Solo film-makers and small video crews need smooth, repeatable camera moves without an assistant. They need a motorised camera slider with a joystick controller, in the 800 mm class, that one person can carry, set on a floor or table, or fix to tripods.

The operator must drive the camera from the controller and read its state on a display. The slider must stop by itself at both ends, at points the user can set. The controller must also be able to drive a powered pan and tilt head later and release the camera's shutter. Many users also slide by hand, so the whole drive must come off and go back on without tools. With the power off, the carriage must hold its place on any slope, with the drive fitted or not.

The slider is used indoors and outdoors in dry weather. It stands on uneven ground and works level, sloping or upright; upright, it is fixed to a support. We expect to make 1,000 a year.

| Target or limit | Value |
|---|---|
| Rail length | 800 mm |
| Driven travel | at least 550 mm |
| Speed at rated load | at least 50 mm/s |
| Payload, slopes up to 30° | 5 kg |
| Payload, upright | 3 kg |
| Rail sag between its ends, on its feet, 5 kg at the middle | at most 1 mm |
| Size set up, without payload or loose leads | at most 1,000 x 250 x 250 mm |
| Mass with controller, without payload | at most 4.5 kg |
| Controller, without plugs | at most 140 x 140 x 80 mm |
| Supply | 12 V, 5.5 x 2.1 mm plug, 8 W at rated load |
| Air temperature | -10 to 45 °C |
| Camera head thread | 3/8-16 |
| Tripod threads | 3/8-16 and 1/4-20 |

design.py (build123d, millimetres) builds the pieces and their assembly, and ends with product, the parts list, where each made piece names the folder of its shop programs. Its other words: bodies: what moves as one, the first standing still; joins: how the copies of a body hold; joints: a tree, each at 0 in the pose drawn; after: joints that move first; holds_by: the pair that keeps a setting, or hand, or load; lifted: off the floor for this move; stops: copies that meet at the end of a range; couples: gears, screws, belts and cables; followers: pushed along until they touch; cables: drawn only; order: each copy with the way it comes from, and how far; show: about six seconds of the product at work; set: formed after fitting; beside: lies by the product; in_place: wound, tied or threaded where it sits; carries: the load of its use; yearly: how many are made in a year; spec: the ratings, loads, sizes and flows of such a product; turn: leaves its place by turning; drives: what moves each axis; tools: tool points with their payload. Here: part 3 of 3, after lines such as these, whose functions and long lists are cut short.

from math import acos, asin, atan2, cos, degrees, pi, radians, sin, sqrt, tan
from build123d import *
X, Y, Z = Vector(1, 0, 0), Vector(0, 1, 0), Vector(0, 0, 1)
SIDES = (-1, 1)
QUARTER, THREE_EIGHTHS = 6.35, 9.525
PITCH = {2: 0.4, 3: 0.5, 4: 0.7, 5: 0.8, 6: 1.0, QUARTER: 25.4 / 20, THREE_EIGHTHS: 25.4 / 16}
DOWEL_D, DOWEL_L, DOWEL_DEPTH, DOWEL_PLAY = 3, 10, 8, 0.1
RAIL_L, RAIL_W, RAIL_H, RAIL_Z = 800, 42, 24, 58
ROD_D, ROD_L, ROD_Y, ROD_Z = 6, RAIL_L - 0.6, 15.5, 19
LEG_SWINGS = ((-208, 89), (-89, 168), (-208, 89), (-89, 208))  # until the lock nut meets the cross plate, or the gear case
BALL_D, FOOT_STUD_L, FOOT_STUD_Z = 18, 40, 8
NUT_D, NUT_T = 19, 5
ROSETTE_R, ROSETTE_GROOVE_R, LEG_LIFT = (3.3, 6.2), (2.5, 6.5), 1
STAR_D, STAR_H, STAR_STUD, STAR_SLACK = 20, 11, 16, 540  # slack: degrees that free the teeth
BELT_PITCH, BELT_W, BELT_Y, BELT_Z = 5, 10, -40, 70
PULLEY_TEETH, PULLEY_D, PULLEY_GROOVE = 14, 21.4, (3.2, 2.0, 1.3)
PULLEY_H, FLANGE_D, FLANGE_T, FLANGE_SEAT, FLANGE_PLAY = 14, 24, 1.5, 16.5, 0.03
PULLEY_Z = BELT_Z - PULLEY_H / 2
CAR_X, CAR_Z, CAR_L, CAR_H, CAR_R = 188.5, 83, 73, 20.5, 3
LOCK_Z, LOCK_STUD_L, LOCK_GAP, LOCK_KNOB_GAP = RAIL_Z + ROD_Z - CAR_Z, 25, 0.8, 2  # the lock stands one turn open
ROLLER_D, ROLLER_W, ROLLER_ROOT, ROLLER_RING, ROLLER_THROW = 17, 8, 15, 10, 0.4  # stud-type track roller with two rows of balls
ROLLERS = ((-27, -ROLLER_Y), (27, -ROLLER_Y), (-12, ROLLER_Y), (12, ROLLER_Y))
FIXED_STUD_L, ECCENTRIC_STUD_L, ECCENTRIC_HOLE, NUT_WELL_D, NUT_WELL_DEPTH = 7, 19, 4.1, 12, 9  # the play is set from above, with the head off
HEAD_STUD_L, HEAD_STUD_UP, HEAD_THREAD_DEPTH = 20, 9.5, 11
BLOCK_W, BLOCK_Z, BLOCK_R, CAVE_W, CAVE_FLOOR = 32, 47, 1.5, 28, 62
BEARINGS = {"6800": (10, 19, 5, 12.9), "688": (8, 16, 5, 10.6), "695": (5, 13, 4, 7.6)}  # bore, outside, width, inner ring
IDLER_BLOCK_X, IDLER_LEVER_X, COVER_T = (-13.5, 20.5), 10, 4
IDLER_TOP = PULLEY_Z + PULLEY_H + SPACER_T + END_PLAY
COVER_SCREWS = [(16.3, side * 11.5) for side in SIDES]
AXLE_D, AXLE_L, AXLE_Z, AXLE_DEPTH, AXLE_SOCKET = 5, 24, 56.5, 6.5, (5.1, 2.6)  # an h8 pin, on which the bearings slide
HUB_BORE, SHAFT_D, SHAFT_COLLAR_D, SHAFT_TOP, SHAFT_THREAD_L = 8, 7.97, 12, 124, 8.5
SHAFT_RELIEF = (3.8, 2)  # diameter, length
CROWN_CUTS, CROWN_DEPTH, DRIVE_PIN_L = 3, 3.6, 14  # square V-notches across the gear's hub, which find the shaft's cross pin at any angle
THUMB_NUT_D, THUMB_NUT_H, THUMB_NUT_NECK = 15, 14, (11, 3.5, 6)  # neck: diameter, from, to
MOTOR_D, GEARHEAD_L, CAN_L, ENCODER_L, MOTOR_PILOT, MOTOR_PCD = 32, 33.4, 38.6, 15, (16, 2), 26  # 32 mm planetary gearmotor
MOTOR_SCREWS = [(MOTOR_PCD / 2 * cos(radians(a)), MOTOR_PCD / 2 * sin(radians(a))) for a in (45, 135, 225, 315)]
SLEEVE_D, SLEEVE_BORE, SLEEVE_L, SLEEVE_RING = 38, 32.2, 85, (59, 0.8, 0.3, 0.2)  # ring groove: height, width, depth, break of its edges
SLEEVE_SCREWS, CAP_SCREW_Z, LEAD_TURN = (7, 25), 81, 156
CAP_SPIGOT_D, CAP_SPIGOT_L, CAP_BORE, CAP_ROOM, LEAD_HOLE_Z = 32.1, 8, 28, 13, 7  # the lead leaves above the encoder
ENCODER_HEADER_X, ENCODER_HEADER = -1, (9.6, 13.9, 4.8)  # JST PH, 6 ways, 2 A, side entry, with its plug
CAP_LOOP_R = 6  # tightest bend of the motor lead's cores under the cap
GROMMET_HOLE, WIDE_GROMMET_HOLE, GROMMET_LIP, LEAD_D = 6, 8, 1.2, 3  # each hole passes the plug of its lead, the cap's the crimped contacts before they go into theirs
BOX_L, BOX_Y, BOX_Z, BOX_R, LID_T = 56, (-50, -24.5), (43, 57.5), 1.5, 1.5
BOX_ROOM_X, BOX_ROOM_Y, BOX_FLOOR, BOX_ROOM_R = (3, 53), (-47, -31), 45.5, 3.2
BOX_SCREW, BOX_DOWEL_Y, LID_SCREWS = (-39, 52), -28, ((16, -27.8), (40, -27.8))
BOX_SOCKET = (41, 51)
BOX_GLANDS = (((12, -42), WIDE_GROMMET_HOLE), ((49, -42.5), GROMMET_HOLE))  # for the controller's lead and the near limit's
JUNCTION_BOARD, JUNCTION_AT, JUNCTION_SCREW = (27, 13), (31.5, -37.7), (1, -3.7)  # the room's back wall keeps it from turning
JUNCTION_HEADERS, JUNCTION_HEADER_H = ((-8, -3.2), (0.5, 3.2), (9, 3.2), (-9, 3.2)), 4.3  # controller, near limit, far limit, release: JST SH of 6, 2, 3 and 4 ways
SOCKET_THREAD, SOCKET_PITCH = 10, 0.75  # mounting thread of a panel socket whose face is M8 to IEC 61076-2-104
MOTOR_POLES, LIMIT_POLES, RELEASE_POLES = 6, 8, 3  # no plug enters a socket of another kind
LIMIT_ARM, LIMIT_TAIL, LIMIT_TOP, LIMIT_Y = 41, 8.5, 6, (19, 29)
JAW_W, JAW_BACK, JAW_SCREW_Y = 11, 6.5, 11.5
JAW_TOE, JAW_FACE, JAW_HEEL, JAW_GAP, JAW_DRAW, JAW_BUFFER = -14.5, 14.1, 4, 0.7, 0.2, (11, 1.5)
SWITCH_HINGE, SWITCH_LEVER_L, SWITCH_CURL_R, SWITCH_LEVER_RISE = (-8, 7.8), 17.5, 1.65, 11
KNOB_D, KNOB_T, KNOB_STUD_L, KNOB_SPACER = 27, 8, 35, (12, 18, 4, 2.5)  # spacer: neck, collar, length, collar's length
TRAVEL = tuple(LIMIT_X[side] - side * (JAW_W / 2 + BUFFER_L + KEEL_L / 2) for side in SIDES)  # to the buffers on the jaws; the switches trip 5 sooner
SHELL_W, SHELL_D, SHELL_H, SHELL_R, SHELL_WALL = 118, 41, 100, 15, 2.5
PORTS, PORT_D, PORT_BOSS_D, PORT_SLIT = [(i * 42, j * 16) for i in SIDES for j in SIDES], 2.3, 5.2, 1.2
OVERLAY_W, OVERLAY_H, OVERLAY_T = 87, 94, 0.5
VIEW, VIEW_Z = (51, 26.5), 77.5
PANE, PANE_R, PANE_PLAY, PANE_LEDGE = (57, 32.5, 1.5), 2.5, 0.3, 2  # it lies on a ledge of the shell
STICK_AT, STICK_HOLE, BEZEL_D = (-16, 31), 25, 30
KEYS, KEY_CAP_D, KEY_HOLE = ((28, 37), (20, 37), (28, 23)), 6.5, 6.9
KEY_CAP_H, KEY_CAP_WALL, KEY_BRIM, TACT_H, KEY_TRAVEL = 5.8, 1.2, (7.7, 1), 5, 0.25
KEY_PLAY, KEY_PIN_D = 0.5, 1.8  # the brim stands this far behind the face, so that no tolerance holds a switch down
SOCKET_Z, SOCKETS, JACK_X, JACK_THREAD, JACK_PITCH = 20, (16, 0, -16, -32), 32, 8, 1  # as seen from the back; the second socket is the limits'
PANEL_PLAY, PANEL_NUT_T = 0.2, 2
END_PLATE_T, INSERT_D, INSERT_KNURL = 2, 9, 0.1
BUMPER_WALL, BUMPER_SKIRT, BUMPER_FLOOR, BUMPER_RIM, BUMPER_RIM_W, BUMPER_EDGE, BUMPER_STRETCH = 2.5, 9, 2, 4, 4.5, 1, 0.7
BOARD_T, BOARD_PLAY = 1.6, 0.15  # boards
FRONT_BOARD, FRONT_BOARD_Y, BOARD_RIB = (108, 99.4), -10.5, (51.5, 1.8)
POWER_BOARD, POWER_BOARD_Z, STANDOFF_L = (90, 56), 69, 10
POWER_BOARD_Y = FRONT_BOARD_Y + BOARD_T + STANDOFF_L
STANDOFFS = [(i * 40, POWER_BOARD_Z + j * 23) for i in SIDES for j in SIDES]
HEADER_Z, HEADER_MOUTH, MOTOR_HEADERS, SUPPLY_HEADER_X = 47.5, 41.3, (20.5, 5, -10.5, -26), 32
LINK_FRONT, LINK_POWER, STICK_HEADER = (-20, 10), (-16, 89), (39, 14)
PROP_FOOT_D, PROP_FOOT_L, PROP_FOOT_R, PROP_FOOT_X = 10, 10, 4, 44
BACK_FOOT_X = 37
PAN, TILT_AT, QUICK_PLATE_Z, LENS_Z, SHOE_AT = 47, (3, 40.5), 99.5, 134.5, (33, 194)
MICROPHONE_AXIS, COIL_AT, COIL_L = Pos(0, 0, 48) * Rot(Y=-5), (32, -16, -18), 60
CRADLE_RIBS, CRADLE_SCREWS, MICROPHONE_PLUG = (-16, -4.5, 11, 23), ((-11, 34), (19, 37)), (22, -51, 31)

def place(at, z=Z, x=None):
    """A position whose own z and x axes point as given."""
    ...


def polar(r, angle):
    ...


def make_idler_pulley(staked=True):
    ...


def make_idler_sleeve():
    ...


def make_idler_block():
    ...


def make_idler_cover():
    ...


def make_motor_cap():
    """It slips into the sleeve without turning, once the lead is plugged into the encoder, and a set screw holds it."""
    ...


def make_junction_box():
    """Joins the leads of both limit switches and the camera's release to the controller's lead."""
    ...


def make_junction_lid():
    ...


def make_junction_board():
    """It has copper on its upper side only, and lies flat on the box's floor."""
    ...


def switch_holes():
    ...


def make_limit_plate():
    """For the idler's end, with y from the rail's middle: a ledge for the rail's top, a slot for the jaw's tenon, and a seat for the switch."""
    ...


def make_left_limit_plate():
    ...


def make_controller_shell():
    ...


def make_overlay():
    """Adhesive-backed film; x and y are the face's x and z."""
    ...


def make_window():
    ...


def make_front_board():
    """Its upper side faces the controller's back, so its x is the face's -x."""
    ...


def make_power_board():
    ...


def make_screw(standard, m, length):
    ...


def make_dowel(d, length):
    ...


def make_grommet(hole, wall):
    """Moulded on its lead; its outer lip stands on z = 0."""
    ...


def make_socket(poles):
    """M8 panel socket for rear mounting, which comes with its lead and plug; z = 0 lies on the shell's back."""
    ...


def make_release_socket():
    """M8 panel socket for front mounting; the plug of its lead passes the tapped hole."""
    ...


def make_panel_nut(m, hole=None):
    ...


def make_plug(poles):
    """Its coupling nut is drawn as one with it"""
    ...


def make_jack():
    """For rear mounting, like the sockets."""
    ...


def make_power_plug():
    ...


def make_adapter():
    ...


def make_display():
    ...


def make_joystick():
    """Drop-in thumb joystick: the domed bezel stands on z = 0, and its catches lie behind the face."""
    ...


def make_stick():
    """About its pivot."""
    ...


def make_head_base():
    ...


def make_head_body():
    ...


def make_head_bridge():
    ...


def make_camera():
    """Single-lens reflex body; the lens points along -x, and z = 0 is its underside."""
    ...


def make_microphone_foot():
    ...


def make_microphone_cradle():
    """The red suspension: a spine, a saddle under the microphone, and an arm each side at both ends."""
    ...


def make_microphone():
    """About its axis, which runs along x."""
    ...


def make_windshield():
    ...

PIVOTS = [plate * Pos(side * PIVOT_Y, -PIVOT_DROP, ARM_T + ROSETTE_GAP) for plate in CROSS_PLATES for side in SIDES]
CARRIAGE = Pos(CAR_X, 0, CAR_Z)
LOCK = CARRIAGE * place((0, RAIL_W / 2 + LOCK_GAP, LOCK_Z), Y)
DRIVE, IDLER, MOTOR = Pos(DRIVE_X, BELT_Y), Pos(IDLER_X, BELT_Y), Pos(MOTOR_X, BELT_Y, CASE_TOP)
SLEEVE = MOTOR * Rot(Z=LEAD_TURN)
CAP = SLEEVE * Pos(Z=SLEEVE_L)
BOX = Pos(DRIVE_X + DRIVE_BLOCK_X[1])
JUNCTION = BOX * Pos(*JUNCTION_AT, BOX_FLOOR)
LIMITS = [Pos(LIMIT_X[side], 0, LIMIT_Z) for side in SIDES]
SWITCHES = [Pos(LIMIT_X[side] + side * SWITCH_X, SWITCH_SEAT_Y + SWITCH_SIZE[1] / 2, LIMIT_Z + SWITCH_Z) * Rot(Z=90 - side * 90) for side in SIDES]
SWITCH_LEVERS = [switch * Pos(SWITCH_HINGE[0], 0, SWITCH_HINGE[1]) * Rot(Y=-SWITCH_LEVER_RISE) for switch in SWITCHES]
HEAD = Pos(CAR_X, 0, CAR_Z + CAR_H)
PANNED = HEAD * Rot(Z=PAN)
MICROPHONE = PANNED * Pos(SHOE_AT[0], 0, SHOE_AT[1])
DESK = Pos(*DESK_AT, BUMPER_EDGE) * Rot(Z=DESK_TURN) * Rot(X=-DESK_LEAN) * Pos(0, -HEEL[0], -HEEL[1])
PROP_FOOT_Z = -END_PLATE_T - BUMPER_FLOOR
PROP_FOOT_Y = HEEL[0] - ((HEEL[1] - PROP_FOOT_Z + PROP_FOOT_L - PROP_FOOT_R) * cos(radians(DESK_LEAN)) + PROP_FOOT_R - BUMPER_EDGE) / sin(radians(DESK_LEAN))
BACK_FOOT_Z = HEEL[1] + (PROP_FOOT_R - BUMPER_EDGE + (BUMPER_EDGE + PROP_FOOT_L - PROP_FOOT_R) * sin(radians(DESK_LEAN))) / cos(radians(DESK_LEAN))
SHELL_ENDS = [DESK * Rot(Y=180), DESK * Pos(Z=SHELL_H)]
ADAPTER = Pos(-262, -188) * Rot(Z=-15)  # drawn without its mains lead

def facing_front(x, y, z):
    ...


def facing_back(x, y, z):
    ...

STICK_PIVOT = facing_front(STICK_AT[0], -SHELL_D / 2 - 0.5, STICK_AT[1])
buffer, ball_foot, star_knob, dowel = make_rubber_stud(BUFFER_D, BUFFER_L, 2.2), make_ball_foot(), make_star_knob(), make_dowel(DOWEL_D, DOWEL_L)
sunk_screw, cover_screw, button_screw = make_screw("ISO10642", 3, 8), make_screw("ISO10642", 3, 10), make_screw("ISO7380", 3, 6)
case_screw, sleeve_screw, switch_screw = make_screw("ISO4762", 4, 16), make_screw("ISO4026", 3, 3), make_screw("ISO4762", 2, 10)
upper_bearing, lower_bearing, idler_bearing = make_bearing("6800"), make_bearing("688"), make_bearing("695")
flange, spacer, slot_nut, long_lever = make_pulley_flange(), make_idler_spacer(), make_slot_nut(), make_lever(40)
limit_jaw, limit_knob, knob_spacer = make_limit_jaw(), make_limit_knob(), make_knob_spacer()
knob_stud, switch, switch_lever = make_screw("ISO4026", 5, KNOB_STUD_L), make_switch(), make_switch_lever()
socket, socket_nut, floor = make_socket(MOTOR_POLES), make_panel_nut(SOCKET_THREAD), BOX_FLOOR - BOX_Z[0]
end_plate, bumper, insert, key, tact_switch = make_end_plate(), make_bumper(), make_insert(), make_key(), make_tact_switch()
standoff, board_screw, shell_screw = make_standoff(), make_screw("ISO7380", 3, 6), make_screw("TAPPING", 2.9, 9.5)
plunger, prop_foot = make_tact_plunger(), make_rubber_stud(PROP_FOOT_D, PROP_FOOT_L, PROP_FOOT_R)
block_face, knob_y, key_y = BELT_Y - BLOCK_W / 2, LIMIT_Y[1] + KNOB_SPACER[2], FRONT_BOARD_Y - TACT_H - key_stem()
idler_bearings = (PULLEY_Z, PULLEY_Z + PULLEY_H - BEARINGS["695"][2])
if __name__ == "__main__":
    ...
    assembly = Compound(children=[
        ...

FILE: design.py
        CAP * place((SLEEVE_D / 2, 0, LEAD_HOLE_Z), X) * make_grommet(WIDE_GROMMET_HOLE, (SLEEVE_D - CAP_BORE) / 2 + 0.5),  # Motor grommet-1
        CAP * make_motor_cap(),  # Motor cap-1
        SLEEVE * place((CAP_SPIGOT_D / 2 + 3, 0, CAP_SCREW_Z), X) * sleeve_screw,  # Sleeve screw-3

        IDLER * make_idler_block(),  # Idler block-1
        IDLER * Pos(Z=AXLE_Z) * make_dowel(AXLE_D, AXLE_L),  # Idler axle-1
        *[IDLER * Pos(Z=z) * spacer for z in (CAVE_FLOOR, PULLEY_Z + PULLEY_H)],  # Idler spacer
        IDLER * Pos(Z=PULLEY_Z + BEARINGS["695"][2]) * make_idler_sleeve(),  # Idler sleeve-1
        IDLER * Pos(Z=PULLEY_Z) * make_idler_pulley(),  # Idler pulley-1
        *[IDLER * Pos(Z=z) * idler_bearing[0] for z in idler_bearings],  # Idler bearing inner
        *[IDLER * Pos(Z=z) * idler_bearing[1] for z in idler_bearings],  # Idler bearing outer
        IDLER * Pos(Z=IDLER_TOP) * make_idler_cover(),  # Idler cover-1
        *[IDLER * Pos(x, y, IDLER_TOP + COVER_T) * cover_screw for x, y in COVER_SCREWS],  # Cover screw

        BOX * make_junction_box(),  # Junction box-1
        BOX * place((-7, BOX_DOWEL_Y, BOX_SCREW[1]), X) * dowel,  # Dowel-5
        BOX * place((BOX_ROOM_X[0], *BOX_SCREW), X) * make_screw("ISO4762", 4, 10),  # Box screw-1
        BOX * place((*BOX_GLANDS[0][0], BOX_Z[0]), -Z) * make_grommet(WIDE_GROMMET_HOLE, floor),  # Lead grommet-1
        BOX * place((*BOX_GLANDS[1][0], BOX_Z[0]), -Z) * make_grommet(GROMMET_HOLE, floor),  # Floor grommet-1
        BOX * place((BOX_L, *BOX_SCREW), X) * make_grommet(GROMMET_HOLE, BOX_L - BOX_ROOM_X[1]),  # End grommet-1
        BOX * place((BOX_SOCKET[0], BOX_Y[0], BOX_SOCKET[1]), -Y) * make_release_socket(),  # Release socket-1
        JUNCTION * make_junction_board(),  # Junction board-1
        JUNCTION * Pos(*JUNCTION_SCREW, BOARD_T) * make_screw("ISO4762", 2, 4),  # Junction screw-1
        BOX * Pos(Z=BOX_Z[1]) * make_junction_lid(),  # Junction lid-1
        *[BOX * Pos(x, y, BOX_Z[1] + LID_T) * button_screw for x, y in LID_SCREWS],  # Lid screw

        LIMITS[0] * make_left_limit_plate(),  # Left limit plate-1
        LIMITS[1] * make_limit_plate(),  # Limit plate-1
        *[spot * limit_jaw for spot in LIMITS],  # Limit jaw
        *[spot * Pos(0, JAW_SCREW_Y, 5 / 2 + 3) * sleeve_screw for spot in LIMITS],  # Jaw screw
        *[spot * place((-side * JAW_W / 2, *JAW_BUFFER), X * -side) * buffer for side, spot in zip(SIDES, LIMITS)],  # Buffer
        *[spot * place((0, knob_y - KNOB_SPACER[2], 0), Y) * knob_spacer for spot in LIMITS],  # Knob spacer
        *[spot * place((0, knob_y, 0), Y) * limit_knob for spot in LIMITS],  # Limit knob
        *[spot * place((0, JAW_BACK + KNOB_STUD_L, 0), Y) * knob_stud for spot in LIMITS],  # Knob stud
        *[spot * switch for spot in SWITCHES],  # Limit switch
        *[spot * switch_lever for spot in SWITCH_LEVERS],  # Limit switch lever
        *[spot * place((side * x, LIMIT_Y[1], z), Y) * switch_screw for side, spot in zip(SIDES, LIMITS) for x, z in switch_holes()],  # Switch screw

        DESK * make_controller_shell(),  # Controller shell-1
        *[spot * end_plate for spot in SHELL_ENDS],  # End plate
        *[spot * insert for spot in SHELL_ENDS],  # Tripod insert
        *[spot * Pos(x, y, END_PLATE_T) * shell_screw for spot in SHELL_ENDS for x, y in PORTS],  # Shell screw
        *[spot * Pos(Z=END_PLATE_T) * bumper for spot in SHELL_ENDS],  # Bumper
        *[DESK * place((side * PROP_FOOT_X, PROP_FOOT_Y, PROP_FOOT_Z), -Z) * prop_foot for side in SIDES],  # Controller foot
        *[facing_back(side * BACK_FOOT_X, SHELL_D / 2 + BUMPER_WALL, BACK_FOOT_Z) * prop_foot for side in SIDES],  # Controller foot
        facing_front(0, OVERLAY_T - SHELL_D / 2, 0) * make_overlay(),  # Overlay-1
        facing_front(0, OVERLAY_T + PANE[2] - SHELL_D / 2, VIEW_Z) * make_window(),  # Window-1
        facing_front(KEYS[0][0], key_y, KEYS[0][1]) * key,  # Enter key-1
        *[facing_front(x, key_y, z) * key for x, z in KEYS[1:]],  # Key
        facing_front(STICK_AT[0], -SHELL_D / 2, STICK_AT[1]) * make_joystick(),  # Joystick-1
        STICK_PIVOT * make_stick(),  # Joystick stick-1
        facing_back(0, FRONT_BOARD_Y, 0) * make_front_board(),  # Front board-1
        facing_front(0, FRONT_BOARD_Y, VIEW_Z) * make_display(),  # Display-1
        *[facing_front(x, FRONT_BOARD_Y, z) * tact_switch for x, z in KEYS],  # Key switch
        *[facing_front(x, FRONT_BOARD_Y, z) * plunger for x, z in KEYS],  # Key plunger
        facing_back(0, POWER_BOARD_Y, 0) * make_power_board(),  # Power board-1
        *[facing_back(x, FRONT_BOARD_Y + BOARD_T, z) * standoff for x, z in STANDOFFS],  # Standoff
        *[facing_front(x, FRONT_BOARD_Y, z) * board_screw for x, z in STANDOFFS],  # Board screw
        *[facing_back(x, POWER_BOARD_Y + BOARD_T, z) * board_screw for x, z in STANDOFFS],  # Board screw

        *[facing_back(-x, SHELL_D / 2, SOCKET_Z) * socket for x in SOCKETS if x != SOCKETS[1]],  # Socket
        facing_back(-SOCKETS[1], SHELL_D / 2, SOCKET_Z) * make_socket(LIMIT_POLES),  # Limit socket-1
        *[facing_back(-x, SHELL_D / 2, SOCKET_Z) * socket_nut for x in SOCKETS],  # Socket nut
        facing_back(-SOCKETS[0], SHELL_D / 2, SOCKET_Z) * make_plug(MOTOR_POLES),  # Plug-1
        facing_back(-SOCKETS[1], SHELL_D / 2, SOCKET_Z) * make_plug(LIMIT_POLES),  # Limit plug-1
        facing_back(-JACK_X, SHELL_D / 2, SOCKET_Z) * make_jack(),  # Power jack-1
        facing_back(-JACK_X, SHELL_D / 2, SOCKET_Z) * make_panel_nut(JACK_THREAD),  # Jack nut-1
        facing_back(-JACK_X, SHELL_D / 2, SOCKET_Z) * make_power_plug(),  # Power plug-1
        ADAPTER * make_adapter(),  # Power adapter-1

        HEAD * make_head_base(),  # Head base-1
        PANNED * make_head_body(),  # Head body-1
        PANNED * make_head_bridge(),  # Head bridge-1
        PANNED * Pos(Z=QUICK_PLATE_Z) * make_camera(),  # Camera-1
        MICROPHONE * make_microphone_foot(),  # Microphone foot-1
        MICROPHONE * make_microphone_cradle(),  # Microphone cradle-1
        MICROPHONE * MICROPHONE_AXIS * make_microphone(),  # Microphone-1
        MICROPHONE * MICROPHONE_AXIS * place((-46, 0, -1), -X) * make_windshield(),  # Windshield-1
    ])


# The product

def point_on(where, x=0.0, y=0.0, z=0.0):
    return [round(v, 3) for v in (where * Pos(x, y, z)).position]


def way(where, x, y, z):
    return [round(v, 6) for v in (where * Pos(x, y, z)).position - where.position]


def copies(piece, *numbers):
    return [f"{piece}-{n}" for n in numbers]


def put(what, direction, travel=40):
    return {"put": what if isinstance(what, list) else [what], "from": list(direction), "travel": travel}


def first(*what):
    return {"put": list(what)}


def made(folder, material, finish, *threads):
    return {"folder": folder, "material": material, "finish": finish, **({"threads": list(threads)} if threads else {})}


def bought(name, finish, material, grams, *threads, **more):
    return {"bought": name, "finish": finish, "material": material, "grams": grams, **({"threads": list(threads)} if threads else {}), **more}


def thread(male, d, start, end, pitch=None):
    return {"male": male, "d": d, "pitch": pitch or PITCH[d], "from": list(start), "to": list(end)}


def cable(d, *stations, body="frame", finish="black rubber"):
    """Each station is (place, point, direction), in that place's own axes."""
    return {"d": d, "finish": finish, "through": [[body, point_on(where, *point), way(where, *Vector(direction).normalized())] for where, point, direction in stations]}


def helix(where, r, start, turns, top, pitch):
    """Stations of a lead that is wound downward round an upright axis."""
    return [(where, (*polar(r, start + 90 * k), top - pitch * k / 4), (*polar(1, start + 90 * k + 90), -pitch / (2 * pi * r))) for k in range(round(4 * turns) + 1)]


def hank(where, length, r, turns, d):
    """Stations of a lead that is gathered in long loops and pinched in the middle."""
    stations = []
    for k in range(turns):
        end, wide, z, waist = length / 2 - d * (k % 3), r + d * (k % 2), d * k, d * (0.6 + k % 2)
        stations += [(where, (0, -waist, z), X), (where, (end - wide, -wide, z), X), (where, (end, 0, z), Y), (where, (end - wide, wide, z), -X),
                     (where, (0, waist, z + d / 2), -X), (where, (wide - end, wide, z + d), -X), (where, (-end, 0, z + d), -Y), (where, (wide - end, -wide, z + d), X)]
    return stations


def loops(where, r, turns, d):
    """Stations of a lead that is gathered in round loops."""
    return helix(where, r, -90, turns, d * turns / 2, d * 1.1)


def into_plug(x, r):
    """Stations of a lead that runs over the floor to its plug."""
    return [(WORLD, (-398, -107 - x / 3, r), (0.7, -0.7, 0)), (WORLD, (-320, -135 - x / 3, r), (1, -0.2, 0)), (WORLD, (-215, -150 - x / 2, r), (1, -0.1, 0)), (INSIDE, (x, SOCKET_Z, SHELL_D / 2 + 46), -Z), (INSIDE, (x, SOCKET_Z, SHELL_D / 2 + 31), -Z)]


def service_loop(x, tail, header):
    """Stations of a lead inside the controller: it reaches out of the shell's top, where it is plugged in, and folds behind the power board as that slides home."""
    up, down, back = x + 6, x - 6, SHELL_D / 2 - SHELL_WALL - 3
    stations = [((x, SOCKET_Z, SHELL_D / 2 - tail), -Z), ((x + 1, SOCKET_Z + 7, SHELL_D / 2 - tail - 6), Y), ((up, 46, back), Y), ((up, 64, back), Y), ((x, 70, back), -X),
                ((down, 64, back), -Y), ((down, 37, back), -Y), (((down + header) / 2, 30, (back + POWER_TOP + 2.5) / 2), (header - down, 0, POWER_TOP + 2.5 - back)),
                ((header, 37, POWER_TOP + 2.5), Y), ((header, HEADER_MOUTH, POWER_TOP + 2.5), Y)]
    return [(INSIDE, *station) for station in stations]


def cap_loop():
    """Stations of the motor lead's cores: they reach out of the sleeve to be plugged into the encoder, and coil above it as the cap goes on."""
    x, r, rim = ENCODER_HEADER_X, CAP_LOOP_R, CAP_BORE / 2 - 2
    mouth, top = GEARHEAD_L + CAN_L + ENCODER_L + ENCODER_HEADER[2] / 2 - SLEEVE_L, CAP_ROOM - 3
    stations = [((x, 0, mouth), X), ((x + r, r, mouth + 0.5), (0, 1, 0.1)), ((x, 2 * r, mouth + 2), (-1, 0, 0.2)),
                ((-rim, 0, top), -Y), ((r - rim, -r, top), X), ((rim, 0, LEAD_HOLE_Z), X)]
    return [(CAP, *station) for station in stations]


def onto_header(n, heading):
    """Stations of the cores that bend down into a header of the junction board."""
    x, y = JUNCTION_HEADERS[n]
    way_in, top = Vector(heading).normalized(), BOARD_T + JUNCTION_HEADER_H
    return [(JUNCTION, (x - 3.5 * way_in.X, y - 3.5 * way_in.Y, top + 4.5), way_in), (JUNCTION, (x, y, top + 1), -Z), (JUNCTION, (x, y, top), -Z)]


UP, DOWN, RIGHT, LEFT, BACK, FRONT = (0, 0, 1), (0, 0, -1), (1, 0, 0), (-1, 0, 0), (0, 1, 0), (0, -1, 0)
WORLD, BLACK, RED = Pos(), "#1c1c1e anodised", "#c0202a anodised"
AL, SHEET, PROFILE, DIE_CAST = "aluminium 6061-T6", "aluminium 5052-H32", "aluminium 6063-T6", "aluminium A380"
GEARMOTOR = "DC motor with planetary gearhead, 32 mm, 12 V 0.53 A, 100:1, 0.46 N m at 53 rpm, with Hall encoder and noise suppression"
TRACK_ROLLER, MICROSWITCH = "double-row track roller 17 x 8, grooved for a 6 mm rod, on an M4 stud", "limit microswitch with simulated-roller lever and potted lead, 0.1 A, normally closed"
JOYSTICK, FLUID_HEAD, MICROPHONE_UNIT = "thumb joystick, two axes, 5 V, self-centring", "fluid video head with pan and tilt brakes", "shotgun microphone on its shoe clip"
CONTROL_TOP, CONTROL_BACK = way(DESK, 0, 0, 1), way(DESK, 0, 1, 0)
CONTROL_BOTTOM, CONTROL_FRONT = way(DESK, 0, 0, -1), way(DESK, 0, -1, 0)
MM_A_DEGREE, LOCK_SHUT = PULLEY_TEETH * BELT_PITCH / 360, -360 * LOCK_GAP / PITCH[5]
ROLLER_COPIES = copies("Roller", 1, 2) + copies("Eccentric roller", 1, 2)
KEY_COPIES = ["Enter key-1", "Key-1", "Key-2"]
HUB_COPIES = copies("Roller hub", 1, 2) + copies("Eccentric hub", 1, 2)
LEAD_COIL = (SLEEVE_D / 2 + 1.6, 11, 46, 3.3)  # radius, turns, top, pitch
HANK, SMALL_HANK = Pos(383, 178, 3) * Rot(Z=48), place((-402, 40, 92), X, Y)
INSIDE = DESK * place((0, 0, 0), Y, -X)  # the boards' own axes: x, the height, and the depth from the controller's middle
POWER_TOP, FRONT_TOP = POWER_BOARD_Y + BOARD_T, FRONT_BOARD_Y + BOARD_T
TERMINALS = [switch * Pos(7, 0, -6.2) for switch in SWITCHES]


def leg_set(end):
    outward, steps = RIGHT if end == 2 else LEFT, [first(f"Cross plate-{end}")]
    for n in (2 * end - 1, 2 * end):
        foot = [first(f"Foot stud-{n}"), put(f"Ball foot-{n}", DOWN, 15), put(f"Lock nut-{n}", UP, 25), put(f"Leg-{n}", UP, 25)]
        steps += [{"group": f"leg {n}", "steps": foot}, put(f"@leg {n}", outward), put(f"Star knob-{n}", outward)]
    return [{"group": f"leg set {end}", "steps": steps}, put(f"@leg set {end}", outward),
            {"group": f"handwheel {end}", "steps": [first(f"Handwheel-{end}"), put(f"Handwheel stud-{end}", outward)]}, put(f"@handwheel {end}", outward)]


def limit_unit(n, plate, inward):
    return [{"group": f"jaw {n}", "steps": [first(f"Limit jaw-{n}"), put(f"Knob stud-{n}", BACK), put(f"Jaw screw-{n}", UP, 10), put(f"Buffer-{n + 2}", inward, 10)]},
            {"put": [f"@jaw {n}"], "path": [[0, -3, 0], [0, 0, 25]]},
            {"group": f"limit {n}", "steps": [first(plate), put([f"Limit switch-{n}", f"Limit switch lever-{n}"], BACK), put(copies("Switch screw", 2 * n - 1, 2 * n), BACK)]},
            put(f"@limit {n}", BACK, 25), put(f"Knob spacer-{n}", BACK, 15), put(f"Limit knob-{n}", BACK, 15)]


def shell_end(n, outward):
    inward = [-v for v in outward]
    return [{"group": f"end plate {n}", "steps": [first(f"End plate-{n}"), put(f"Tripod insert-{n}", inward, 12)]}, put(f"@end plate {n}", outward, 12),
            put(copies("Shell screw", *range(4 * n - 3, 4 * n + 1)), outward, 15), put(f"Bumper-{n}", outward, 15)]


product = {
    "name": "Motorised camera slider with joystick controller",
    "yearly": 1000,
    "pieces": {
        "Rail": {**made("rail", PROFILE, BLACK), "set": True},
        "Guide rod": made("guide_rod", "hardened shaft steel", "chrome"),
        "End block": made("end_block", AL, BLACK),
        "Cross plate": made("cross_plate", DIE_CAST, "black paint"),
        "Leg": made("leg", DIE_CAST, "black paint"),
        "Handwheel": made("handwheel", AL, RED),
        "Lock nut": made("lock_nut", AL, RED, thread(False, 5, (0, 0, 0), (0, 0, NUT_T))),
        "Carriage": made("carriage", AL, BLACK),
        "Lock knob": made("thumb_nut", AL, RED, thread(False, 5, (0, 0, 0), (0, 0, THUMB_NUT_H))),
        "Belt plate": made("belt_plate", SHEET, BLACK),
        "Belt grip": made("belt_grip", AL, BLACK),
        "Drive block": made("drive_block", AL, BLACK),
        "Slot nut": made("slot_nut", "mild steel S235", "zinc steel"),
        "Drive shaft": made("drive_shaft", "stainless steel 303", "stainless steel", thread(True, 5, (0, 0, SHAFT_TOP), (0, 0, SHAFT_TOP - SHAFT_THREAD_L + SHAFT_RELIEF[1]))),
        "Drive pulley": {**made("drive_pulley", AL, "aluminium"), "set": True},
        "Pulley flange": made("pulley_flange", SHEET, "aluminium"),
        "Output gear": made("output_gear", "brass C360", "brass"),
        "Pinion": made("pinion", "free-cutting steel 11SMnPb30", "blackened steel"),
        "Thumb nut": made("thumb_nut", AL, BLACK, thread(False, 5, (0, 0, 0), (0, 0, THUMB_NUT_H))),
        "Case base": made("case_base", AL, BLACK),
        "Gear case": made("gear_case", AL, BLACK),
        "Motor sleeve": made("motor_sleeve", AL, BLACK),
        "Motor cap": made("motor_cap", AL, BLACK),
        "Idler block": made("idler_block", AL, BLACK),
        "Idler spacer": made("idler_spacer", "brass C360", "brass"),
        "Idler sleeve": made("idler_sleeve", "brass C360", "brass"),
        "Idler pulley": {**made("idler_pulley", AL, "aluminium"), "set": True},
        "Idler cover": made("idler_cover", AL, BLACK),
        "Junction box": made("junction_box", AL, BLACK),
        "Junction lid": made("junction_lid", SHEET, BLACK),
        "Junction board": made("junction_board", "FR4", "green"),
        "Limit plate": made("limit_plate", AL, BLACK),
        "Left limit plate": made("left_limit_plate", AL, BLACK),
        "Limit jaw": made("limit_jaw", AL, BLACK),
        "Knob spacer": made("knob_spacer", AL, BLACK),
        "Limit knob": made("limit_knob", AL, RED),
        "Controller shell": made("controller_shell", PROFILE, BLACK),
        "End plate": made("end_plate", SHEET, BLACK),
        "Bumper": made("bumper", "rubber EPDM", "black rubber"),
        "Overlay": made("overlay", "PC", "#26282c plastic"),
        "Window": made("window", "acrylic", "clear"),
        "Enter key": made("key", "ABS", "#f08a30 plastic"),
        "Key": made("key", "ABS", "#55585e plastic"),
        "Front board": made("front_board", "FR4", "green"),
        "Power board": made("power_board", "FR4", "green"),

        # A bought part of several materials has that of its main or threaded part
        "End screw": {"bought": "ISO4762 M5x16"},
        "Handwheel stud": {"bought": "ISO4026 M6x20", "finish": "stainless steel"},
        "Foot stud": {"bought": f"ISO4026 M5x{FOOT_STUD_L}", "finish": "stainless steel"},
        "Knob stud": {"bought": f"ISO4026 M5x{KNOB_STUD_L}", "finish": "stainless steel"},
        "Roller nut": {"bought": "ISO10511 M4"},
        "Roller washer": {"bought": "ISO7089 M4"},
        "Grip screw": {"bought": "ISO10642 M3x8", "finish": "stainless steel"},
        "Motor screw": {"bought": "ISO10642 M3x8"},
        "Cover screw": {"bought": "ISO10642 M3x10", "finish": "stainless steel"},
        "Case screw": {"bought": "ISO4762 M4x16"},
        "Box screw": {"bought": "ISO4762 M4x10"},
        "Switch screw": {"bought": "ISO4762 M2x10", "finish": "stainless steel"},
        "Set screw": {"bought": "ISO4026 M4x4"},
        "Sleeve screw": {"bought": "ISO4026 M3x3", "finish": "blackened steel"},
        "Jaw screw": {"bought": "ISO4026 M3x3", "finish": "blackened steel"},
        "Junction screw": {"bought": "ISO4762 M2x4"},
        "Lid screw": {"bought": "ISO7380 M3x6", "finish": "blackened steel"},
        "Board screw": {"bought": "ISO7380 M3x6"},
        "Shell screw": {"bought": "TAPPING 2.9x9.5", "finish": "blackened steel"},
        "Dowel": {"bought": f"ISO2338 {DOWEL_D}x{DOWEL_L}"},
        "Cross pin": {"bought": f"ISO2338 {DOWEL_D}x{DRIVE_PIN_L}"},
        "Idler axle": {"bought": f"ISO2338 {AXLE_D}x{AXLE_L}"},
        **{f"{which} bearing {ring}": {"bought": f"BEARING {size}"} for which, size in (("Upper", 6800), ("Lower", 688), ("Idler", 695)) for ring in ("inner", "outer")},
        "Circlip": bought("inverted internal circlip 19 x 1", "blackened steel", "spring steel", 0.8, flexible=True),
        "Parallel key": bought("parallel key DIN 6885 A 2 x 2 x 10", "steel", "steel", 0.3),
        "Head stud": bought("set screw 3/8-16 UNC x 20", "stainless steel", "stainless steel", 10, thread(True, THREE_EIGHTHS, (0, 0, 0), (0, 0, -HEAD_STUD_L))),
        "Bubble level": bought("round bubble level 9 x 6", "#c8dc50 plastic", "acrylic", 0.5),
        "Buffer": bought("self-adhesive rubber buffer 6 x 5", "black rubber", "rubber", 0.1),
        "Controller foot": bought("self-adhesive rubber foot 10 x 10", "black rubber", "rubber", 0.6),
        "Lock stud": bought(f"set screw M5 x {LOCK_STUD_L} with nylon tip", "stainless steel", "stainless steel", 3.4, thread(True, 5, (0, 0, 0), (0, 0, -LOCK_STUD_L))),
        "Ball foot": bought("rubber ball foot 18 with M5 bush", "black rubber", "rubber", 5, thread(False, 5, (0, 0, BALL_D - 0.4), (0, 0, FOOT_STUD_Z))),
        "Star knob": bought(f"star knob 20, M5 x {STAR_STUD}", "black plastic", "steel", 6, thread(True, 5, (0, 0, 0), (0, 0, -STAR_STUD))),
        "Thumb screw": bought("knurled thumb screw M4 x 10", "black plastic", "steel", 3, thread(True, 4, (0, 0, 0), (0, 0, -10))),
        "Block lever": bought("ratchet clamping lever M5 x 40", "black paint", "steel", 30, thread(True, 5, (0, 0, 0), (0, 0, -40))),
        "Motor lever": bought("ratchet clamping lever M5 x 10", "black paint", "steel", 26, thread(True, 5, (0, 0, 0), (0, 0, -10))),
        "Roller": bought(TRACK_ROLLER, "steel", "bearing steel", 6),
        "Roller hub": bought(TRACK_ROLLER, "steel", "bearing steel", 6, thread(True, 4, (0, 0, 0), (0, 0, FIXED_STUD_L))),
        "Eccentric roller": bought(TRACK_ROLLER + ", eccentric", "steel", "bearing steel", 6),
        "Eccentric hub": bought(TRACK_ROLLER + ", eccentric", "steel", "bearing steel", 7,
                                thread(True, 4, (ROLLER_THROW, 0, ECCENTRIC_STUD_L - 9), (ROLLER_THROW, 0, ECCENTRIC_STUD_L))),
        "Belt": bought("endless toothed belt T5 x 10, 320 teeth, steel cords", "black rubber", "rubber", 35),
        "Gearmotor": bought(GEARMOTOR, "steel", "steel", 275, *[thread(False, 3, (x, y, 0), (x, y, 6)) for x, y in MOTOR_SCREWS]),
        "Motor shaft": bought(GEARMOTOR, "steel", "steel", 6),
        **{name: bought(f"strain-relief grommet moulded on its lead, {hole} mm hole, {wall} mm wall", "black rubber", "rubber", 0.3) for name, hole, wall in (
            ("Motor grommet", WIDE_GROMMET_HOLE, 5.5), ("Lead grommet", WIDE_GROMMET_HOLE, 2.5), ("Floor grommet", GROMMET_HOLE, 2.5), ("End grommet", GROMMET_HOLE, 3))},
        **{name: bought(f"M8 panel socket, {poles} poles, 1.5 A, rear mounting, with its lead", "nickel", "brass", 4,
                        thread(True, SOCKET_THREAD, (0, 0, 3), (0, 0, -SHELL_WALL), SOCKET_PITCH), thread(False, 8, (0, 0, 3), (0, 0, -3), 1))
           for name, poles in (("Socket", MOTOR_POLES), ("Limit socket", LIMIT_POLES))},
        "Release socket": bought(f"M8 panel socket, {RELEASE_POLES} poles, front mounting, with its lead", "brass", "brass", 4,
                                 thread(True, SOCKET_THREAD, (0, 0, 0), (0, 0, -5), SOCKET_PITCH), thread(False, 8, (0, 0, 3), (0, 0, -3), 1)),
        **{name: bought(f"M8 plug, {poles} poles, keyed", "black plastic", "brass", 5, thread(True, 8, (0, 0, 3), (0, 0, -2.5), 1))
           for name, poles in (("Plug", MOTOR_POLES), ("Limit plug", LIMIT_POLES))},
        "Power jack": bought("DC jack 5.5 x 2.1, panel socket for rear mounting, with its lead", "nickel", "brass", 3, thread(True, JACK_THREAD, (0, 0, 3), (0, 0, -SHELL_WALL), JACK_PITCH)),
        **{name: bought(f"panel nut M{m} x {pitch}", "nickel", "brass", 0.7, thread(False, m, (0, 0, 0), (0, 0, PANEL_NUT_T), pitch))
           for name, m, pitch in (("Socket nut", SOCKET_THREAD, SOCKET_PITCH), ("Jack nut", JACK_THREAD, JACK_PITCH))},
        "Power plug": bought("DC plug 5.5 x 2.1", "black plastic", "PVC", 4),
        "Power adapter": bought("power supply 12 V 2 A, double insulated, short-circuit proof", "black plastic", "PC", 110),
        "Limit switch": bought(MICROSWITCH, "black plastic", "PBT", 1.8),
        "Limit switch lever": bought(MICROSWITCH, "stainless steel", "stainless steel", 0.2),
        "Joystick": bought(JOYSTICK, "black plastic", "PA6", 14),
        "Joystick stick": bought(JOYSTICK, "black plastic", "PA6", 4),
        "Display": bought("graphic LCD module 128 x 64, SPI, 5 V", "#39422f plastic", "glass", 22),
        **{name: bought("tactile switch 6 x 6 x 5", "black plastic", "PA6", 0.15) for name in ("Key switch", "Key plunger")},
        "Tripod insert": bought("knurled press-in insert 1/4-20 with flange", "brass", "brass", 2.3, thread(False, QUARTER, (0, 0, END_PLATE_T + BUMPER_RIM), (0, 0, -1))),
        "Standoff": bought(f"hexagon spacer M3 x {STANDOFF_L}", "brass", "brass", 1.6, thread(False, 3, (0, 0, 0), (0, 0, STANDOFF_L))),

        # The payload: other makers' goods, which the slider only carries. Their outsides alone are drawn
        "Head base": bought(FLUID_HEAD, "#303033 paint", "aluminium", 100, thread(False, THREE_EIGHTHS, (0, 0, 0), (0, 0, HEAD_THREAD_DEPTH))),
        "Head body": bought(FLUID_HEAD, "#303033 paint", "aluminium", 350),
        "Head bridge": bought(FLUID_HEAD, "#303033 paint", "aluminium", 450, thread(True, QUARTER, (25, 0, QUICK_PLATE_Z), (25, 0, QUICK_PLATE_Z + 4.5))),
        "Camera": bought("reflex camera with its 18-55 mm lens", "#2c2c2f plastic", "PC", 760, thread(False, QUARTER, (25, 0, 0), (25, 0, 6))),
        "Microphone foot": bought(MICROPHONE_UNIT, "black plastic", "PA6", 8, prop=True),
        "Microphone cradle": bought(MICROPHONE_UNIT, "#d8323c plastic", "PA6", 28, prop=True),
        "Microphone": bought(MICROPHONE_UNIT, "#38383b plastic", "ABS", 128, prop=True),
        "Windshield": bought(MICROPHONE_UNIT, "#2a2a2e foam", "foam", 12, prop=True),
    },
    "bodies": {
        "frame": [],
        "carriage": ["Carriage-1", *HUB_COPIES, *copies("Roller washer", 1, 2), *copies("Roller nut", 1, 2), "Head stud-1", *copies("Dowel", 1, 2), "Belt plate-1", "Thumb screw-1", "Belt grip-1",
                     *copies("Grip screw", 1, 2), "Head base-1"],
        "carriage lock": ["Lock stud-1", "Lock knob-1"],
        **{f"roller {n}": [name] for n, name in enumerate(ROLLER_COPIES, 1)},
        "drive pulley": ["Drive shaft-1", "Drive pulley-1", *copies("Pulley flange", 1, 2), "Parallel key-1", "Cross pin-1", "Output gear-1", "Thumb nut-1",
                         "Upper bearing inner-1", "Lower bearing inner-1"],
        "motor shaft": ["Motor shaft-1", "Pinion-1", "Set screw-1"],
        "idler": ["Idler pulley-1", *copies("Pulley flange", 3, 4), *copies("Idler bearing outer", 1, 2)],
        **{f"limit lever {n}": [f"Limit switch lever-{n}"] for n in (1, 2)},
        "stick": ["Joystick stick-1"],
        **{f"key {n}": [name] for n, name in enumerate(KEY_COPIES, 1)},
        **{f"plunger {n}": [f"Key plunger-{n}"] for n in (1, 2, 3)},
        **{f"leg {n}": [f"{piece}-{n}" for piece in ("Leg", "Foot stud", "Lock nut", "Ball foot")] for n in (1, 2, 3, 4)},
        **{f"star knob {n}": [f"Star knob-{n}"] for n in (1, 2, 3, 4)},
        "head": ["Head body-1"],
        "camera": ["Head bridge-1", "Camera-1", "Microphone foot-1", "Microphone cradle-1", "Microphone-1", "Windshield-1"],
    },
    "joins": [
        ["Guide rod-1", "Rail-1", "stake"], ["Guide rod-2", "Rail-1", "stake"], ["Bubble level-1", "Rail-1", "glue"], ["Head stud-1", "Carriage-1", "glue"], ["Lock stud-1", "Lock knob-1", "glue"],
        *[[f"{a}-{n}", f"{b}-{n}", how] for n in (1, 2) for a, b, how in (
            ("Buffer", "End block", "glue"), ("Handwheel stud", "Handwheel", "glue"), ("Tripod insert", "End plate", "press"))],
        *[[a, b, "glue"] for n in (1, 2, 3, 4) for a, b in ((f"Foot stud-{n}", f"Ball foot-{n}"), (f"Controller foot-{n}", "Bumper-1"))],
        # Thread lock, of the grade that hand tools undo
        *[[screw, piece, "glue"] for screws, piece in (
            (["Set screw-1"], "Pinion-1"), (copies("Motor screw", 1, 2, 3, 4), "Gearmotor-1"), (copies("Sleeve screw", 1, 2, 3), "Motor sleeve-1"),
            (copies("Roller hub", 1, 2), "Carriage-1")) for screw in screws],
        *[[f"Pulley flange-{n}", "Drive pulley-1" if n < 3 else "Idler pulley-1", "stake"] for n in (1, 2, 3, 4)],
        *[[a, b, how] for n in (1, 2) for a, b, how in (
            (f"Dowel-{n}", "Carriage-1", "press"), (f"Idler bearing outer-{n}", "Idler pulley-1", "press"), (f"Dowel-{n + 2}", "Gear case-1", "press"),
            (f"Buffer-{n + 2}", f"Limit jaw-{n}", "glue"), (f"Bumper-{n}", "Controller shell-1", "press"))],
        *[[piece, "Drive shaft-1", "press"] for piece in ("Parallel key-1", "Cross pin-1", "Upper bearing inner-1")], ["Lower bearing outer-1", "Drive block-1", "press"],
        ["Circlip-1", "Drive block-1", "snap"], ["Idler axle-1", "Idler block-1", "press"], ["Dowel-5", "Drive block-1", "press"],
        ["Motor grommet-1", "Motor cap-1", "snap"], *[[f"{which} grommet-1", "Junction box-1", "snap"] for which in ("Lead", "Floor", "End")],
        ["Overlay-1", "Controller shell-1", "glue"], ["Window-1", "Controller shell-1", "glue"], ["Joystick-1", "Controller shell-1", "snap"],
        ["Power plug-1", "Power jack-1", "press"],  # the jack's spring contact grips it
        ["Display-1", "Front board-1", "solder"], *[[f"Key switch-{n}", "Front board-1", "solder"] for n in (1, 2, 3)],
    ],
    "joints": [
        {"name": "slide", "type": "slide", "on": "frame", "moves": "carriage", "at": point_on(CARRIAGE), "axis": RIGHT, "range": [x - CAR_X for x in TRAVEL]},
        {"name": "carriage lock", "type": "screw", "on": "carriage", "moves": "carriage lock", "at": point_on(LOCK), "axis": BACK, "pitch": PITCH[5], "range": [LOCK_SHUT, 360]},
        {"name": "drive pulley", "type": "hinge", "on": "frame", "moves": "drive pulley", "at": point_on(DRIVE, z=BELT_Z), "axis": UP},
        {"name": "motor shaft", "type": "hinge", "on": "frame", "moves": "motor shaft", "at": point_on(MOTOR), "axis": UP},
        {"name": "idler", "type": "hinge", "on": "frame", "moves": "idler", "at": point_on(IDLER, z=BELT_Z), "axis": UP},
        *[{"name": f"roller {n}", "type": "hinge", "on": "carriage", "moves": f"roller {n}", "at": [CAR_X + x, y, RAIL_Z + ROD_Z], "axis": UP} for n, (x, y) in enumerate(ROLLERS, 1)],
        *[{"name": f"limit lever {n}", "type": "hinge", "on": "frame", "moves": f"limit lever {n}", "at": point_on(lever), "axis": way(lever, 0, 1, 0), "range": [0, SWITCH_LEVER_RISE + 1]}
          for n, lever in enumerate(SWITCH_LEVERS, 1)],
        {"name": "joystick", "type": "ball", "on": "frame", "moves": "stick", "at": point_on(STICK_PIVOT), "axis": CONTROL_FRONT, "range": [-20, 20], "holds_by": "hand"},
        *[{"name": f"{body} {n}", "type": "slide", "on": "frame", "moves": f"{body} {n}", "at": point_on(DESK, x, -SHELL_D / 2, z), "axis": CONTROL_BACK, **words}
          for n, (x, z) in enumerate(KEYS, 1) for body, words in (("key", {"range": [-KEY_PLAY, KEY_TRAVEL], "holds_by": "hand"}), ("plunger", {"range": [0, KEY_TRAVEL]}))],
        # With its star knob slack, a leg is lifted out of the cross plate's teeth and swung, in steps of 15 degrees
        *[{"name": f"star knob {n}", "type": "screw", "on": "frame", "moves": f"star knob {n}", "at": point_on(pivot), "axis": way(pivot, 0, 0, 1), "pitch": PITCH[5], "range": [0, STAR_SLACK]}
          for n, pivot in enumerate(PIVOTS, 1)],
        *[{"name": f"leg {n}", "type": "turn-slide", "on": "frame", "moves": f"leg {n}", "at": point_on(pivot), "axis": way(pivot, 0, 0, 1), "lifted": True,
           "range": {"slide": [0, LEG_LIFT], "turn": swing}, "after": {f"star knob {n}": STAR_SLACK, f"leg {n}.slide": LEG_LIFT},
           "holds_by": [f"Cross plate-{(n + 1) // 2}", f"Leg-{n}"]} for n, (pivot, swing) in enumerate(zip(PIVOTS, LEG_SWINGS), 1)],
        {"name": "pan", "type": "hinge", "on": "carriage", "moves": "head", "at": point_on(HEAD), "axis": UP, "holds_by": ["Head base-1", "Head body-1"]},
        {"name": "tilt", "type": "hinge", "on": "head", "moves": "camera", "at": point_on(PANNED, TILT_AT[0], 0, TILT_AT[1]), "axis": way(PANNED, 0, 1, 0),
         "range": [-70, 40], "holds_by": ["Head body-1", "Head bridge-1"]},
    ],
    "stops": [*[{"joint": "slide", "at": x - CAR_X, "between": ["Carriage-1", f"Buffer-{n}"]} for n, x in enumerate(TRAVEL, 3)],
              {"joint": "carriage lock", "at": LOCK_SHUT, "between": ["Lock stud-1", "Rail-1"]}],
    "couples": [
        {"follows": "drive pulley", "drive": "slide", "ratio": -1 / MM_A_DEGREE, "between": ["Drive pulley-1", "Belt grip-1"], "belt": "Belt-1"},
        {"follows": "idler", "drive": "drive pulley", "between": ["Idler pulley-1", "Drive pulley-1"], "belt": "Belt-1"},
        {"follows": "motor shaft", "drive": "drive pulley", "ratio": -1, "between": ["Pinion-1", "Output gear-1"]},
        *[{"follows": f"roller {n}", "drive": "slide", "friction": True, "between": [name, f"Guide rod-{1 + (n > 2)}"]} for n, name in enumerate(ROLLER_COPIES, 1)],
    ],
    "followers": [{"joint": f"limit lever {n}", "between": [f"Limit switch lever-{n}", "Carriage-1"], "toward": -1} for n in (1, 2)]
                 + [{"joint": f"plunger {n}", "between": [f"Key plunger-{n}", name], "toward": -1} for n, name in enumerate(KEY_COPIES, 1)],
    # 0.46 N m through the greased spur pair and the belt (0.9) on the pulley's 11.14 mm; the driver's current limit sets the peak
    "drives": [{"joint": "slide", "by": ["Gearmotor-1", "Motor shaft-1"], "rated": 37, "peak": 90, "speed": 62}],
    # 5 kg on a rail that slopes up to 30 degrees (26 N), 3 kg upright (32 N). The carriage's lock holds about 100 N while the motor is off or lifted away
    "tools": [{"on": "Carriage-1", "at": point_on(HEAD), "payload_kg": 5}],
    "carries": [{"on": ["Carriage-1"], "newtons": 49}],
    # Supply rails
    #   12 V, 2 A: adapter, power lead, jack, power board J1, 1.5 A resettable fuse, series diode; feeds the three H-bridges and the regulator
    #   5 V, 0.1 A: regulator U1 on the power board; feeds the encoders and, by the ribbon, the front board, display and joystick
    # Loads and inputs
    #   slide motor (0.53 A, limited to 1.36 A) and its encoder: bridge U2, header J2, first socket (6 poles), six-core motor lead, the encoder's header (JST PH, 6 ways)
    #   both limit switches, normally closed: their leads, junction board, six-core lead, second socket (8 poles), header J3 (JST GH, 8 ways); each blocks travel toward its own end
    #   camera release: optocouplers U5 and U6, header J3, the same lead, the socket on the junction box
    #   pan and tilt motors of a powered head, not fitted: bridges U3 and U4, headers J4 and J5 (JST PH, 6 ways, pinned like J2), third and fourth sockets
    #   joystick: its lead to J2 of the front board. There is no motor brake, fan or stop button; a limit switch or the power key sets both inputs of the bridge high, which shorts the winding.
    # Each lead is drawn as one strand, whatever its cores
    "cables": [
        cable(2, *cap_loop(), finish="grey plastic"),
        cable(LEAD_D, cap_loop()[-1], (CAP, (SLEEVE_D / 2 + 2, 0, LEAD_HOLE_Z), X), (CAP, (30, 1, LEAD_HOLE_Z - 10), -Z),
              (SLEEVE, (*polar(24, 35), LEAD_COIL[2] + 6), (-0.8, 0.6, -0.5)), *helix(SLEEVE, LEAD_COIL[0], 90, *LEAD_COIL[1:]),
              (WORLD, (-407, -64, 112), (0.2, 0, -1)), (WORLD, (-406, -63, 66), -Z), (WORLD, (-407, -73, 45), (0, -0.7, -1)), (WORLD, (-407, -88, 25), (0, -0.7, -1)),
              *into_plug(SOCKETS[0], 1.5)),
        cable(LEAD_D, (BOX, (*BOX_GLANDS[0][0], BOX_FLOOR + 1), -Z), (BOX, (*BOX_GLANDS[0][0], BOX_Z[0] - 2), -Z), (WORLD, (-368, -34, 29), (-1, 0.3, 0)),
              (WORLD, (-394, -34, 39), (-1, -0.4, 0.4)), (WORLD, (-407, -58, 45), (0, -1, -0.1)), (WORLD, (-407, -83, 24), (0, -0.7, -1)), *into_plug(SOCKETS[1], 1.5)),
        cable(LEAD_D, (TERMINALS[0], (0, 0, 0), -Z), (WORLD, (-366, 29, 63), (-1, 0, 0)), (WORLD, (-394, 31, 74), (-0.7, 0.5, 0.7)), *loops(SMALL_HANK, 11, 2, 3),
              (WORLD, (-402, 54, 72), (0.4, 0.2, -1)), (WORLD, (-360, 24, 36), (0.8, -1, -0.3)), (WORLD, (-321, -30, 30), (0.3, -1, 0)),
              (BOX, (*BOX_GLANDS[1][0], BOX_Z[0] - 2), Z), (BOX, (*BOX_GLANDS[1][0], BOX_FLOOR + 1), Z)),
        cable(LEAD_D, (TERMINALS[1], (0, 0, 0), -Z), (WORLD, (346, 45, 50), (0, 1, -0.8)), (WORLD, (346, 110, 1.5), Y), *hank(HANK, 112, 11, 5, 3),
              *helix(HANK * Pos(Z=6) * Rot(Y=90), 10.5, 0, 4, 8, 3.6), (WORLD, (372, 140, 1.5), (-0.3, -1, 0)), (WORLD, (320, 102, 1.5), -X), (WORLD, (-60, 102, 1.5), -X),
              (WORLD, (-200, 40, 38), (-1, -0.5, 0.3)), (WORLD, (-275, -14, 54), (-1, -0.9, 0)), (BOX, (BOX_L + 6, *BOX_SCREW), -X), (BOX, (BOX_ROOM_X[1] - 1, *BOX_SCREW), -X)),
        cable(3.5, (ADAPTER, (36, 0, 14), X), (ADAPTER, (46, 0, 14), X), (INSIDE, (JACK_X + 16, SOCKET_Z, SHELL_D / 2 + 50), -X), (INSIDE, (JACK_X, SOCKET_Z, SHELL_D / 2 + 30), -Z)),
        # In the junction box the jackets end at the grommets, and the cores run on to their keyed plugs
        *[cable(1, (BOX, (*gland, BOX_FLOOR + 1), Z), (BOX, (*gland, BOX_SCREW[1]), Z), *onto_header(n, heading), finish="grey plastic")
          for n, ((gland, _), heading) in enumerate(zip(BOX_GLANDS, (X, (-1, 0.4, 0))))],
        cable(1, (BOX, (BOX_ROOM_X[1] - 1, *BOX_SCREW), -X), *onto_header(2, (-1, 0.4, 0)), finish="grey plastic"),
        cable(1, (BOX, (BOX_SOCKET[0], BOX_Y[0] + 9, BOX_SOCKET[1]), Y), (BOX, (BOX_SOCKET[0] - 4, BOX_Y[0] + 12.5, BOX_SOCKET[1] + 2), (-1, 0, 0.3)), *onto_header(3, (-1, 0.3, 0)), finish="grey plastic"),
        *[cable(2, *service_loop(x, 9, header), finish="grey plastic") for x, header in zip(SOCKETS, MOTOR_HEADERS)],
        cable(2, *service_loop(JACK_X, 13, SUPPLY_HEADER_X), finish="red plastic"),
        # The ribbon runs between the boards and over the power board's upper edge, clear of the plugs
        cable(1, (INSIDE, (*LINK_FRONT, FRONT_TOP + 9), Z), (INSIDE, (LINK_FRONT[0], LINK_FRONT[1] + 5, FRONT_TOP + 13), Y), (INSIDE, (LINK_FRONT[0], 34, POWER_BOARD_Y - 3), Y),
              (INSIDE, (LINK_POWER[0], 94, POWER_BOARD_Y - 3), Y), (INSIDE, (LINK_POWER[0], SHELL_H - 1.5, POWER_TOP), Z), (INSIDE, (LINK_POWER[0], SHELL_H - 1.5, POWER_TOP + 9), Z),
              (INSIDE, (LINK_POWER[0], 94, POWER_TOP + 13.5), -Y), (INSIDE, (*LINK_POWER, POWER_TOP + 9), -Z), finish="grey plastic"),
        cable(1.5, (INSIDE, (-STICK_AT[0], STICK_AT[1] - 6, 17 - SHELL_D / 2), Z), (INSIDE, (27, 19, 4), (1, -0.4, 0)), (INSIDE, (*STICK_HEADER, FRONT_TOP + 6), -Z), finish="grey plastic"),
        cable(2.2, (MICROPHONE, COIL_AT, -Z), (PANNED, (58, -40, 166), (-0.5, -1, -0.2)), (PANNED, (30, -53, 148), (-0.7, 0, -1)),
              (PANNED * Pos(Z=QUICK_PLATE_Z), MICROPHONE_PLUG, -Z), body="camera"),
    ],
    "order": [
        first("Rail-1"), *[{"put": [f"Guide rod-{n}"], "path": [[0, -side * 8, 0], [0, 0, 15]]} for n, side in enumerate(SIDES, 1)], put("Bubble level-1", UP),
        {"group": "carriage", "steps": [
            first("Carriage-1"), put("Head stud-1", UP), put(copies("Dowel", 1, 2), FRONT), *[put(list(pair), DOWN) for pair in zip(ROLLER_COPIES, HUB_COPIES)],
            put(copies("Roller washer", 1, 2), UP), put(copies("Roller nut", 1, 2), UP)]},
        put("@carriage", RIGHT, 260),
        {"group": "carriage lock", "steps": [first("Lock knob-1"), put("Lock stud-1", FRONT, 15)]}, put("@carriage lock", BACK, 20),
        put("End block-1", LEFT, 60), put("End block-2", RIGHT, 60), put(copies("End screw", 1, 2, 3, 4), DOWN), put("Buffer-1", RIGHT, 10), put("Buffer-2", LEFT, 10),
        put("Slot nut-1", RIGHT, 55), put("Slot nut-2", LEFT, 55),
        {"group": "drive", "steps": [
            first("Drive block-1"), put(["Lower bearing inner-1", "Lower bearing outer-1"], UP, 45),
            put("Dowel-5", RIGHT), put("Junction box-1", RIGHT), {"put": ["Box screw-1"], "path": [[12, 0, 0], [0, 0, 15]]},
            put("Junction board-1", UP, 15), put("Junction screw-1", UP, 15),
            put(["Lead grommet-1", "Floor grommet-1"], DOWN, 10), put("End grommet-1", RIGHT, 10), put("Release socket-1", FRONT, 15),
            put("Junction lid-1", UP, 10), put(copies("Lid screw", 1, 2), UP)]},
        put("@drive", FRONT), put("Block lever-1", FRONT, 50),

        {"group": "idler", "steps": [
            first("Idler block-1"), put("Idler axle-1", UP), put("Idler spacer-1", UP),
            {"group": "idler pulley", "steps": [first("Idler pulley-1"), put("Pulley flange-3", DOWN), put("Pulley flange-4", UP),
                                                put(["Idler bearing inner-1", "Idler bearing outer-1"], DOWN), put("Idler sleeve-1", UP),
                                                put(["Idler bearing inner-2", "Idler bearing outer-2"], UP)]},
            put("@idler pulley", UP), put("Idler spacer-2", UP)]},
        put("@idler", FRONT), put("Block lever-2", FRONT, 50),
        put("Belt plate-1", FRONT), put("Thumb screw-1", FRONT),
        # The drive pulley is laid in the belt's loop and pushed to the back of its cave; the idler is lifted off its axle for the loop's other end
        {"group": "drive pulley", "steps": [first("Drive pulley-1"), put("Pulley flange-1", DOWN), put("Pulley flange-2", UP)]}, put("@drive pulley", RIGHT),
        {"put": ["Belt-1"], "in_place": "threaded"},
        {"group": "shaft", "steps": [first("Drive shaft-1"), put("Parallel key-1", RIGHT), put(["Upper bearing inner-1", "Upper bearing outer-1"], UP), put("Cross pin-1", RIGHT)]},
        put("@shaft", UP, 45), put("Circlip-1", UP),
        put("Idler cover-1", UP), put(copies("Cover screw", 1, 2), UP),
        {"put": ["Belt grip-1"], "path": [[0, -5, 0], [0, 0, -30]]}, put(copies("Grip screw", 1, 2), FRONT),
        *leg_set(1), *leg_set(2),
        {"group": "motor", "steps": [
            first("Gear case-1"), put(copies("Dowel", 3, 4), DOWN), put(["Gearmotor-1", "Motor shaft-1"], UP), put(copies("Motor screw", 1, 2, 3, 4), DOWN),
            {"group": "pinion", "steps": [first("Pinion-1"), put("Set screw-1", BACK, 8)]}, put("@pinion", DOWN), put("Output gear-1", DOWN), put("Case base-1", DOWN),
            put(copies("Case screw", 1, 2), DOWN), put("Motor sleeve-1", UP, 95), put(copies("Sleeve screw", 1, 2), way(SLEEVE, 1, 0, 0), 10),
            {"group": "motor cap", "steps": [first("Motor cap-1"), put("Motor grommet-1", way(SLEEVE, 1, 0, 0), 10)]}, put("@motor cap", UP, 15), put("Sleeve screw-3", way(SLEEVE, 1, 0, 0), 10)]},
        put("@motor", UP, 45), put("Motor lever-1", FRONT), put("Thumb nut-1", UP, 15),
        *limit_unit(1, "Left limit plate-1", RIGHT), *limit_unit(2, "Limit plate-1", LEFT),
        {"group": "controller", "steps": [
            first("Controller shell-1"), *[{"put": [name], "path": [way(DESK, 0, 8, 0), way(DESK, 0, 0, -50)]} for name in KEY_COPIES],
            {"put": [*copies("Socket", 1, 2, 3), "Limit socket-1", "Power jack-1"], "path": [way(DESK, 0, -8, 0), way(DESK, 0, 0, -30)]},
            put([*copies("Socket nut", 1, 2, 3, 4), "Jack nut-1"], CONTROL_BACK, 10),
            {"group": "boards", "steps": [
                first("Front board-1"), put("Display-1", CONTROL_FRONT), *[put([f"Key switch-{n}", f"Key plunger-{n}"], CONTROL_FRONT) for n in (1, 2, 3)],
                put(copies("Standoff", 1, 2, 3, 4), CONTROL_BACK),
                put(copies("Board screw", 1, 2, 3, 4), CONTROL_FRONT), put("Power board-1", CONTROL_BACK), put(copies("Board screw", 5, 6, 7, 8), CONTROL_BACK)]},
            put("@boards", CONTROL_TOP, 105), put("Window-1", CONTROL_FRONT), put("Overlay-1", CONTROL_FRONT),
            put(["Joystick-1", "Joystick stick-1"], CONTROL_FRONT), *shell_end(1, CONTROL_BOTTOM), *shell_end(2, CONTROL_TOP),
            put(copies("Controller foot", 1, 2), CONTROL_BOTTOM, 10), put(copies("Controller foot", 3, 4), CONTROL_BACK, 10)]},
        put("@controller", UP), put(["Plug-1", "Limit plug-1", "Power plug-1"], CONTROL_BACK, 15), put("Power adapter-1", UP),
        put(["Head base-1", "Head body-1", "Head bridge-1"], UP), put("Camera-1", UP),
        put(["Microphone foot-1", "Microphone cradle-1", "Microphone-1", "Windshield-1"], way(PANNED, 1, 0, 0)),
    ],
    "show": [
        {"move": {"pan": 20, "tilt": -8, "key 1": KEY_TRAVEL}, "seconds": 0.8}, {"move": {"key 1": 0, "joystick.lean": -18}, "seconds": 0.3},
        {"move": {"slide": -340}, "seconds": 5.5, "steady": True}, {"move": {"joystick.lean": 0}, "seconds": 0.3},
    ],
    "beside": ["Controller shell-1", "Power adapter-1"],
    "spec": {"grams": 5700, "volts": 12, "watts": 8, "celsius": [-10, 45], "mates": [["Head stud-1", "3/8-16"], ["Tripod insert-2", "1/4-20"]]},
}
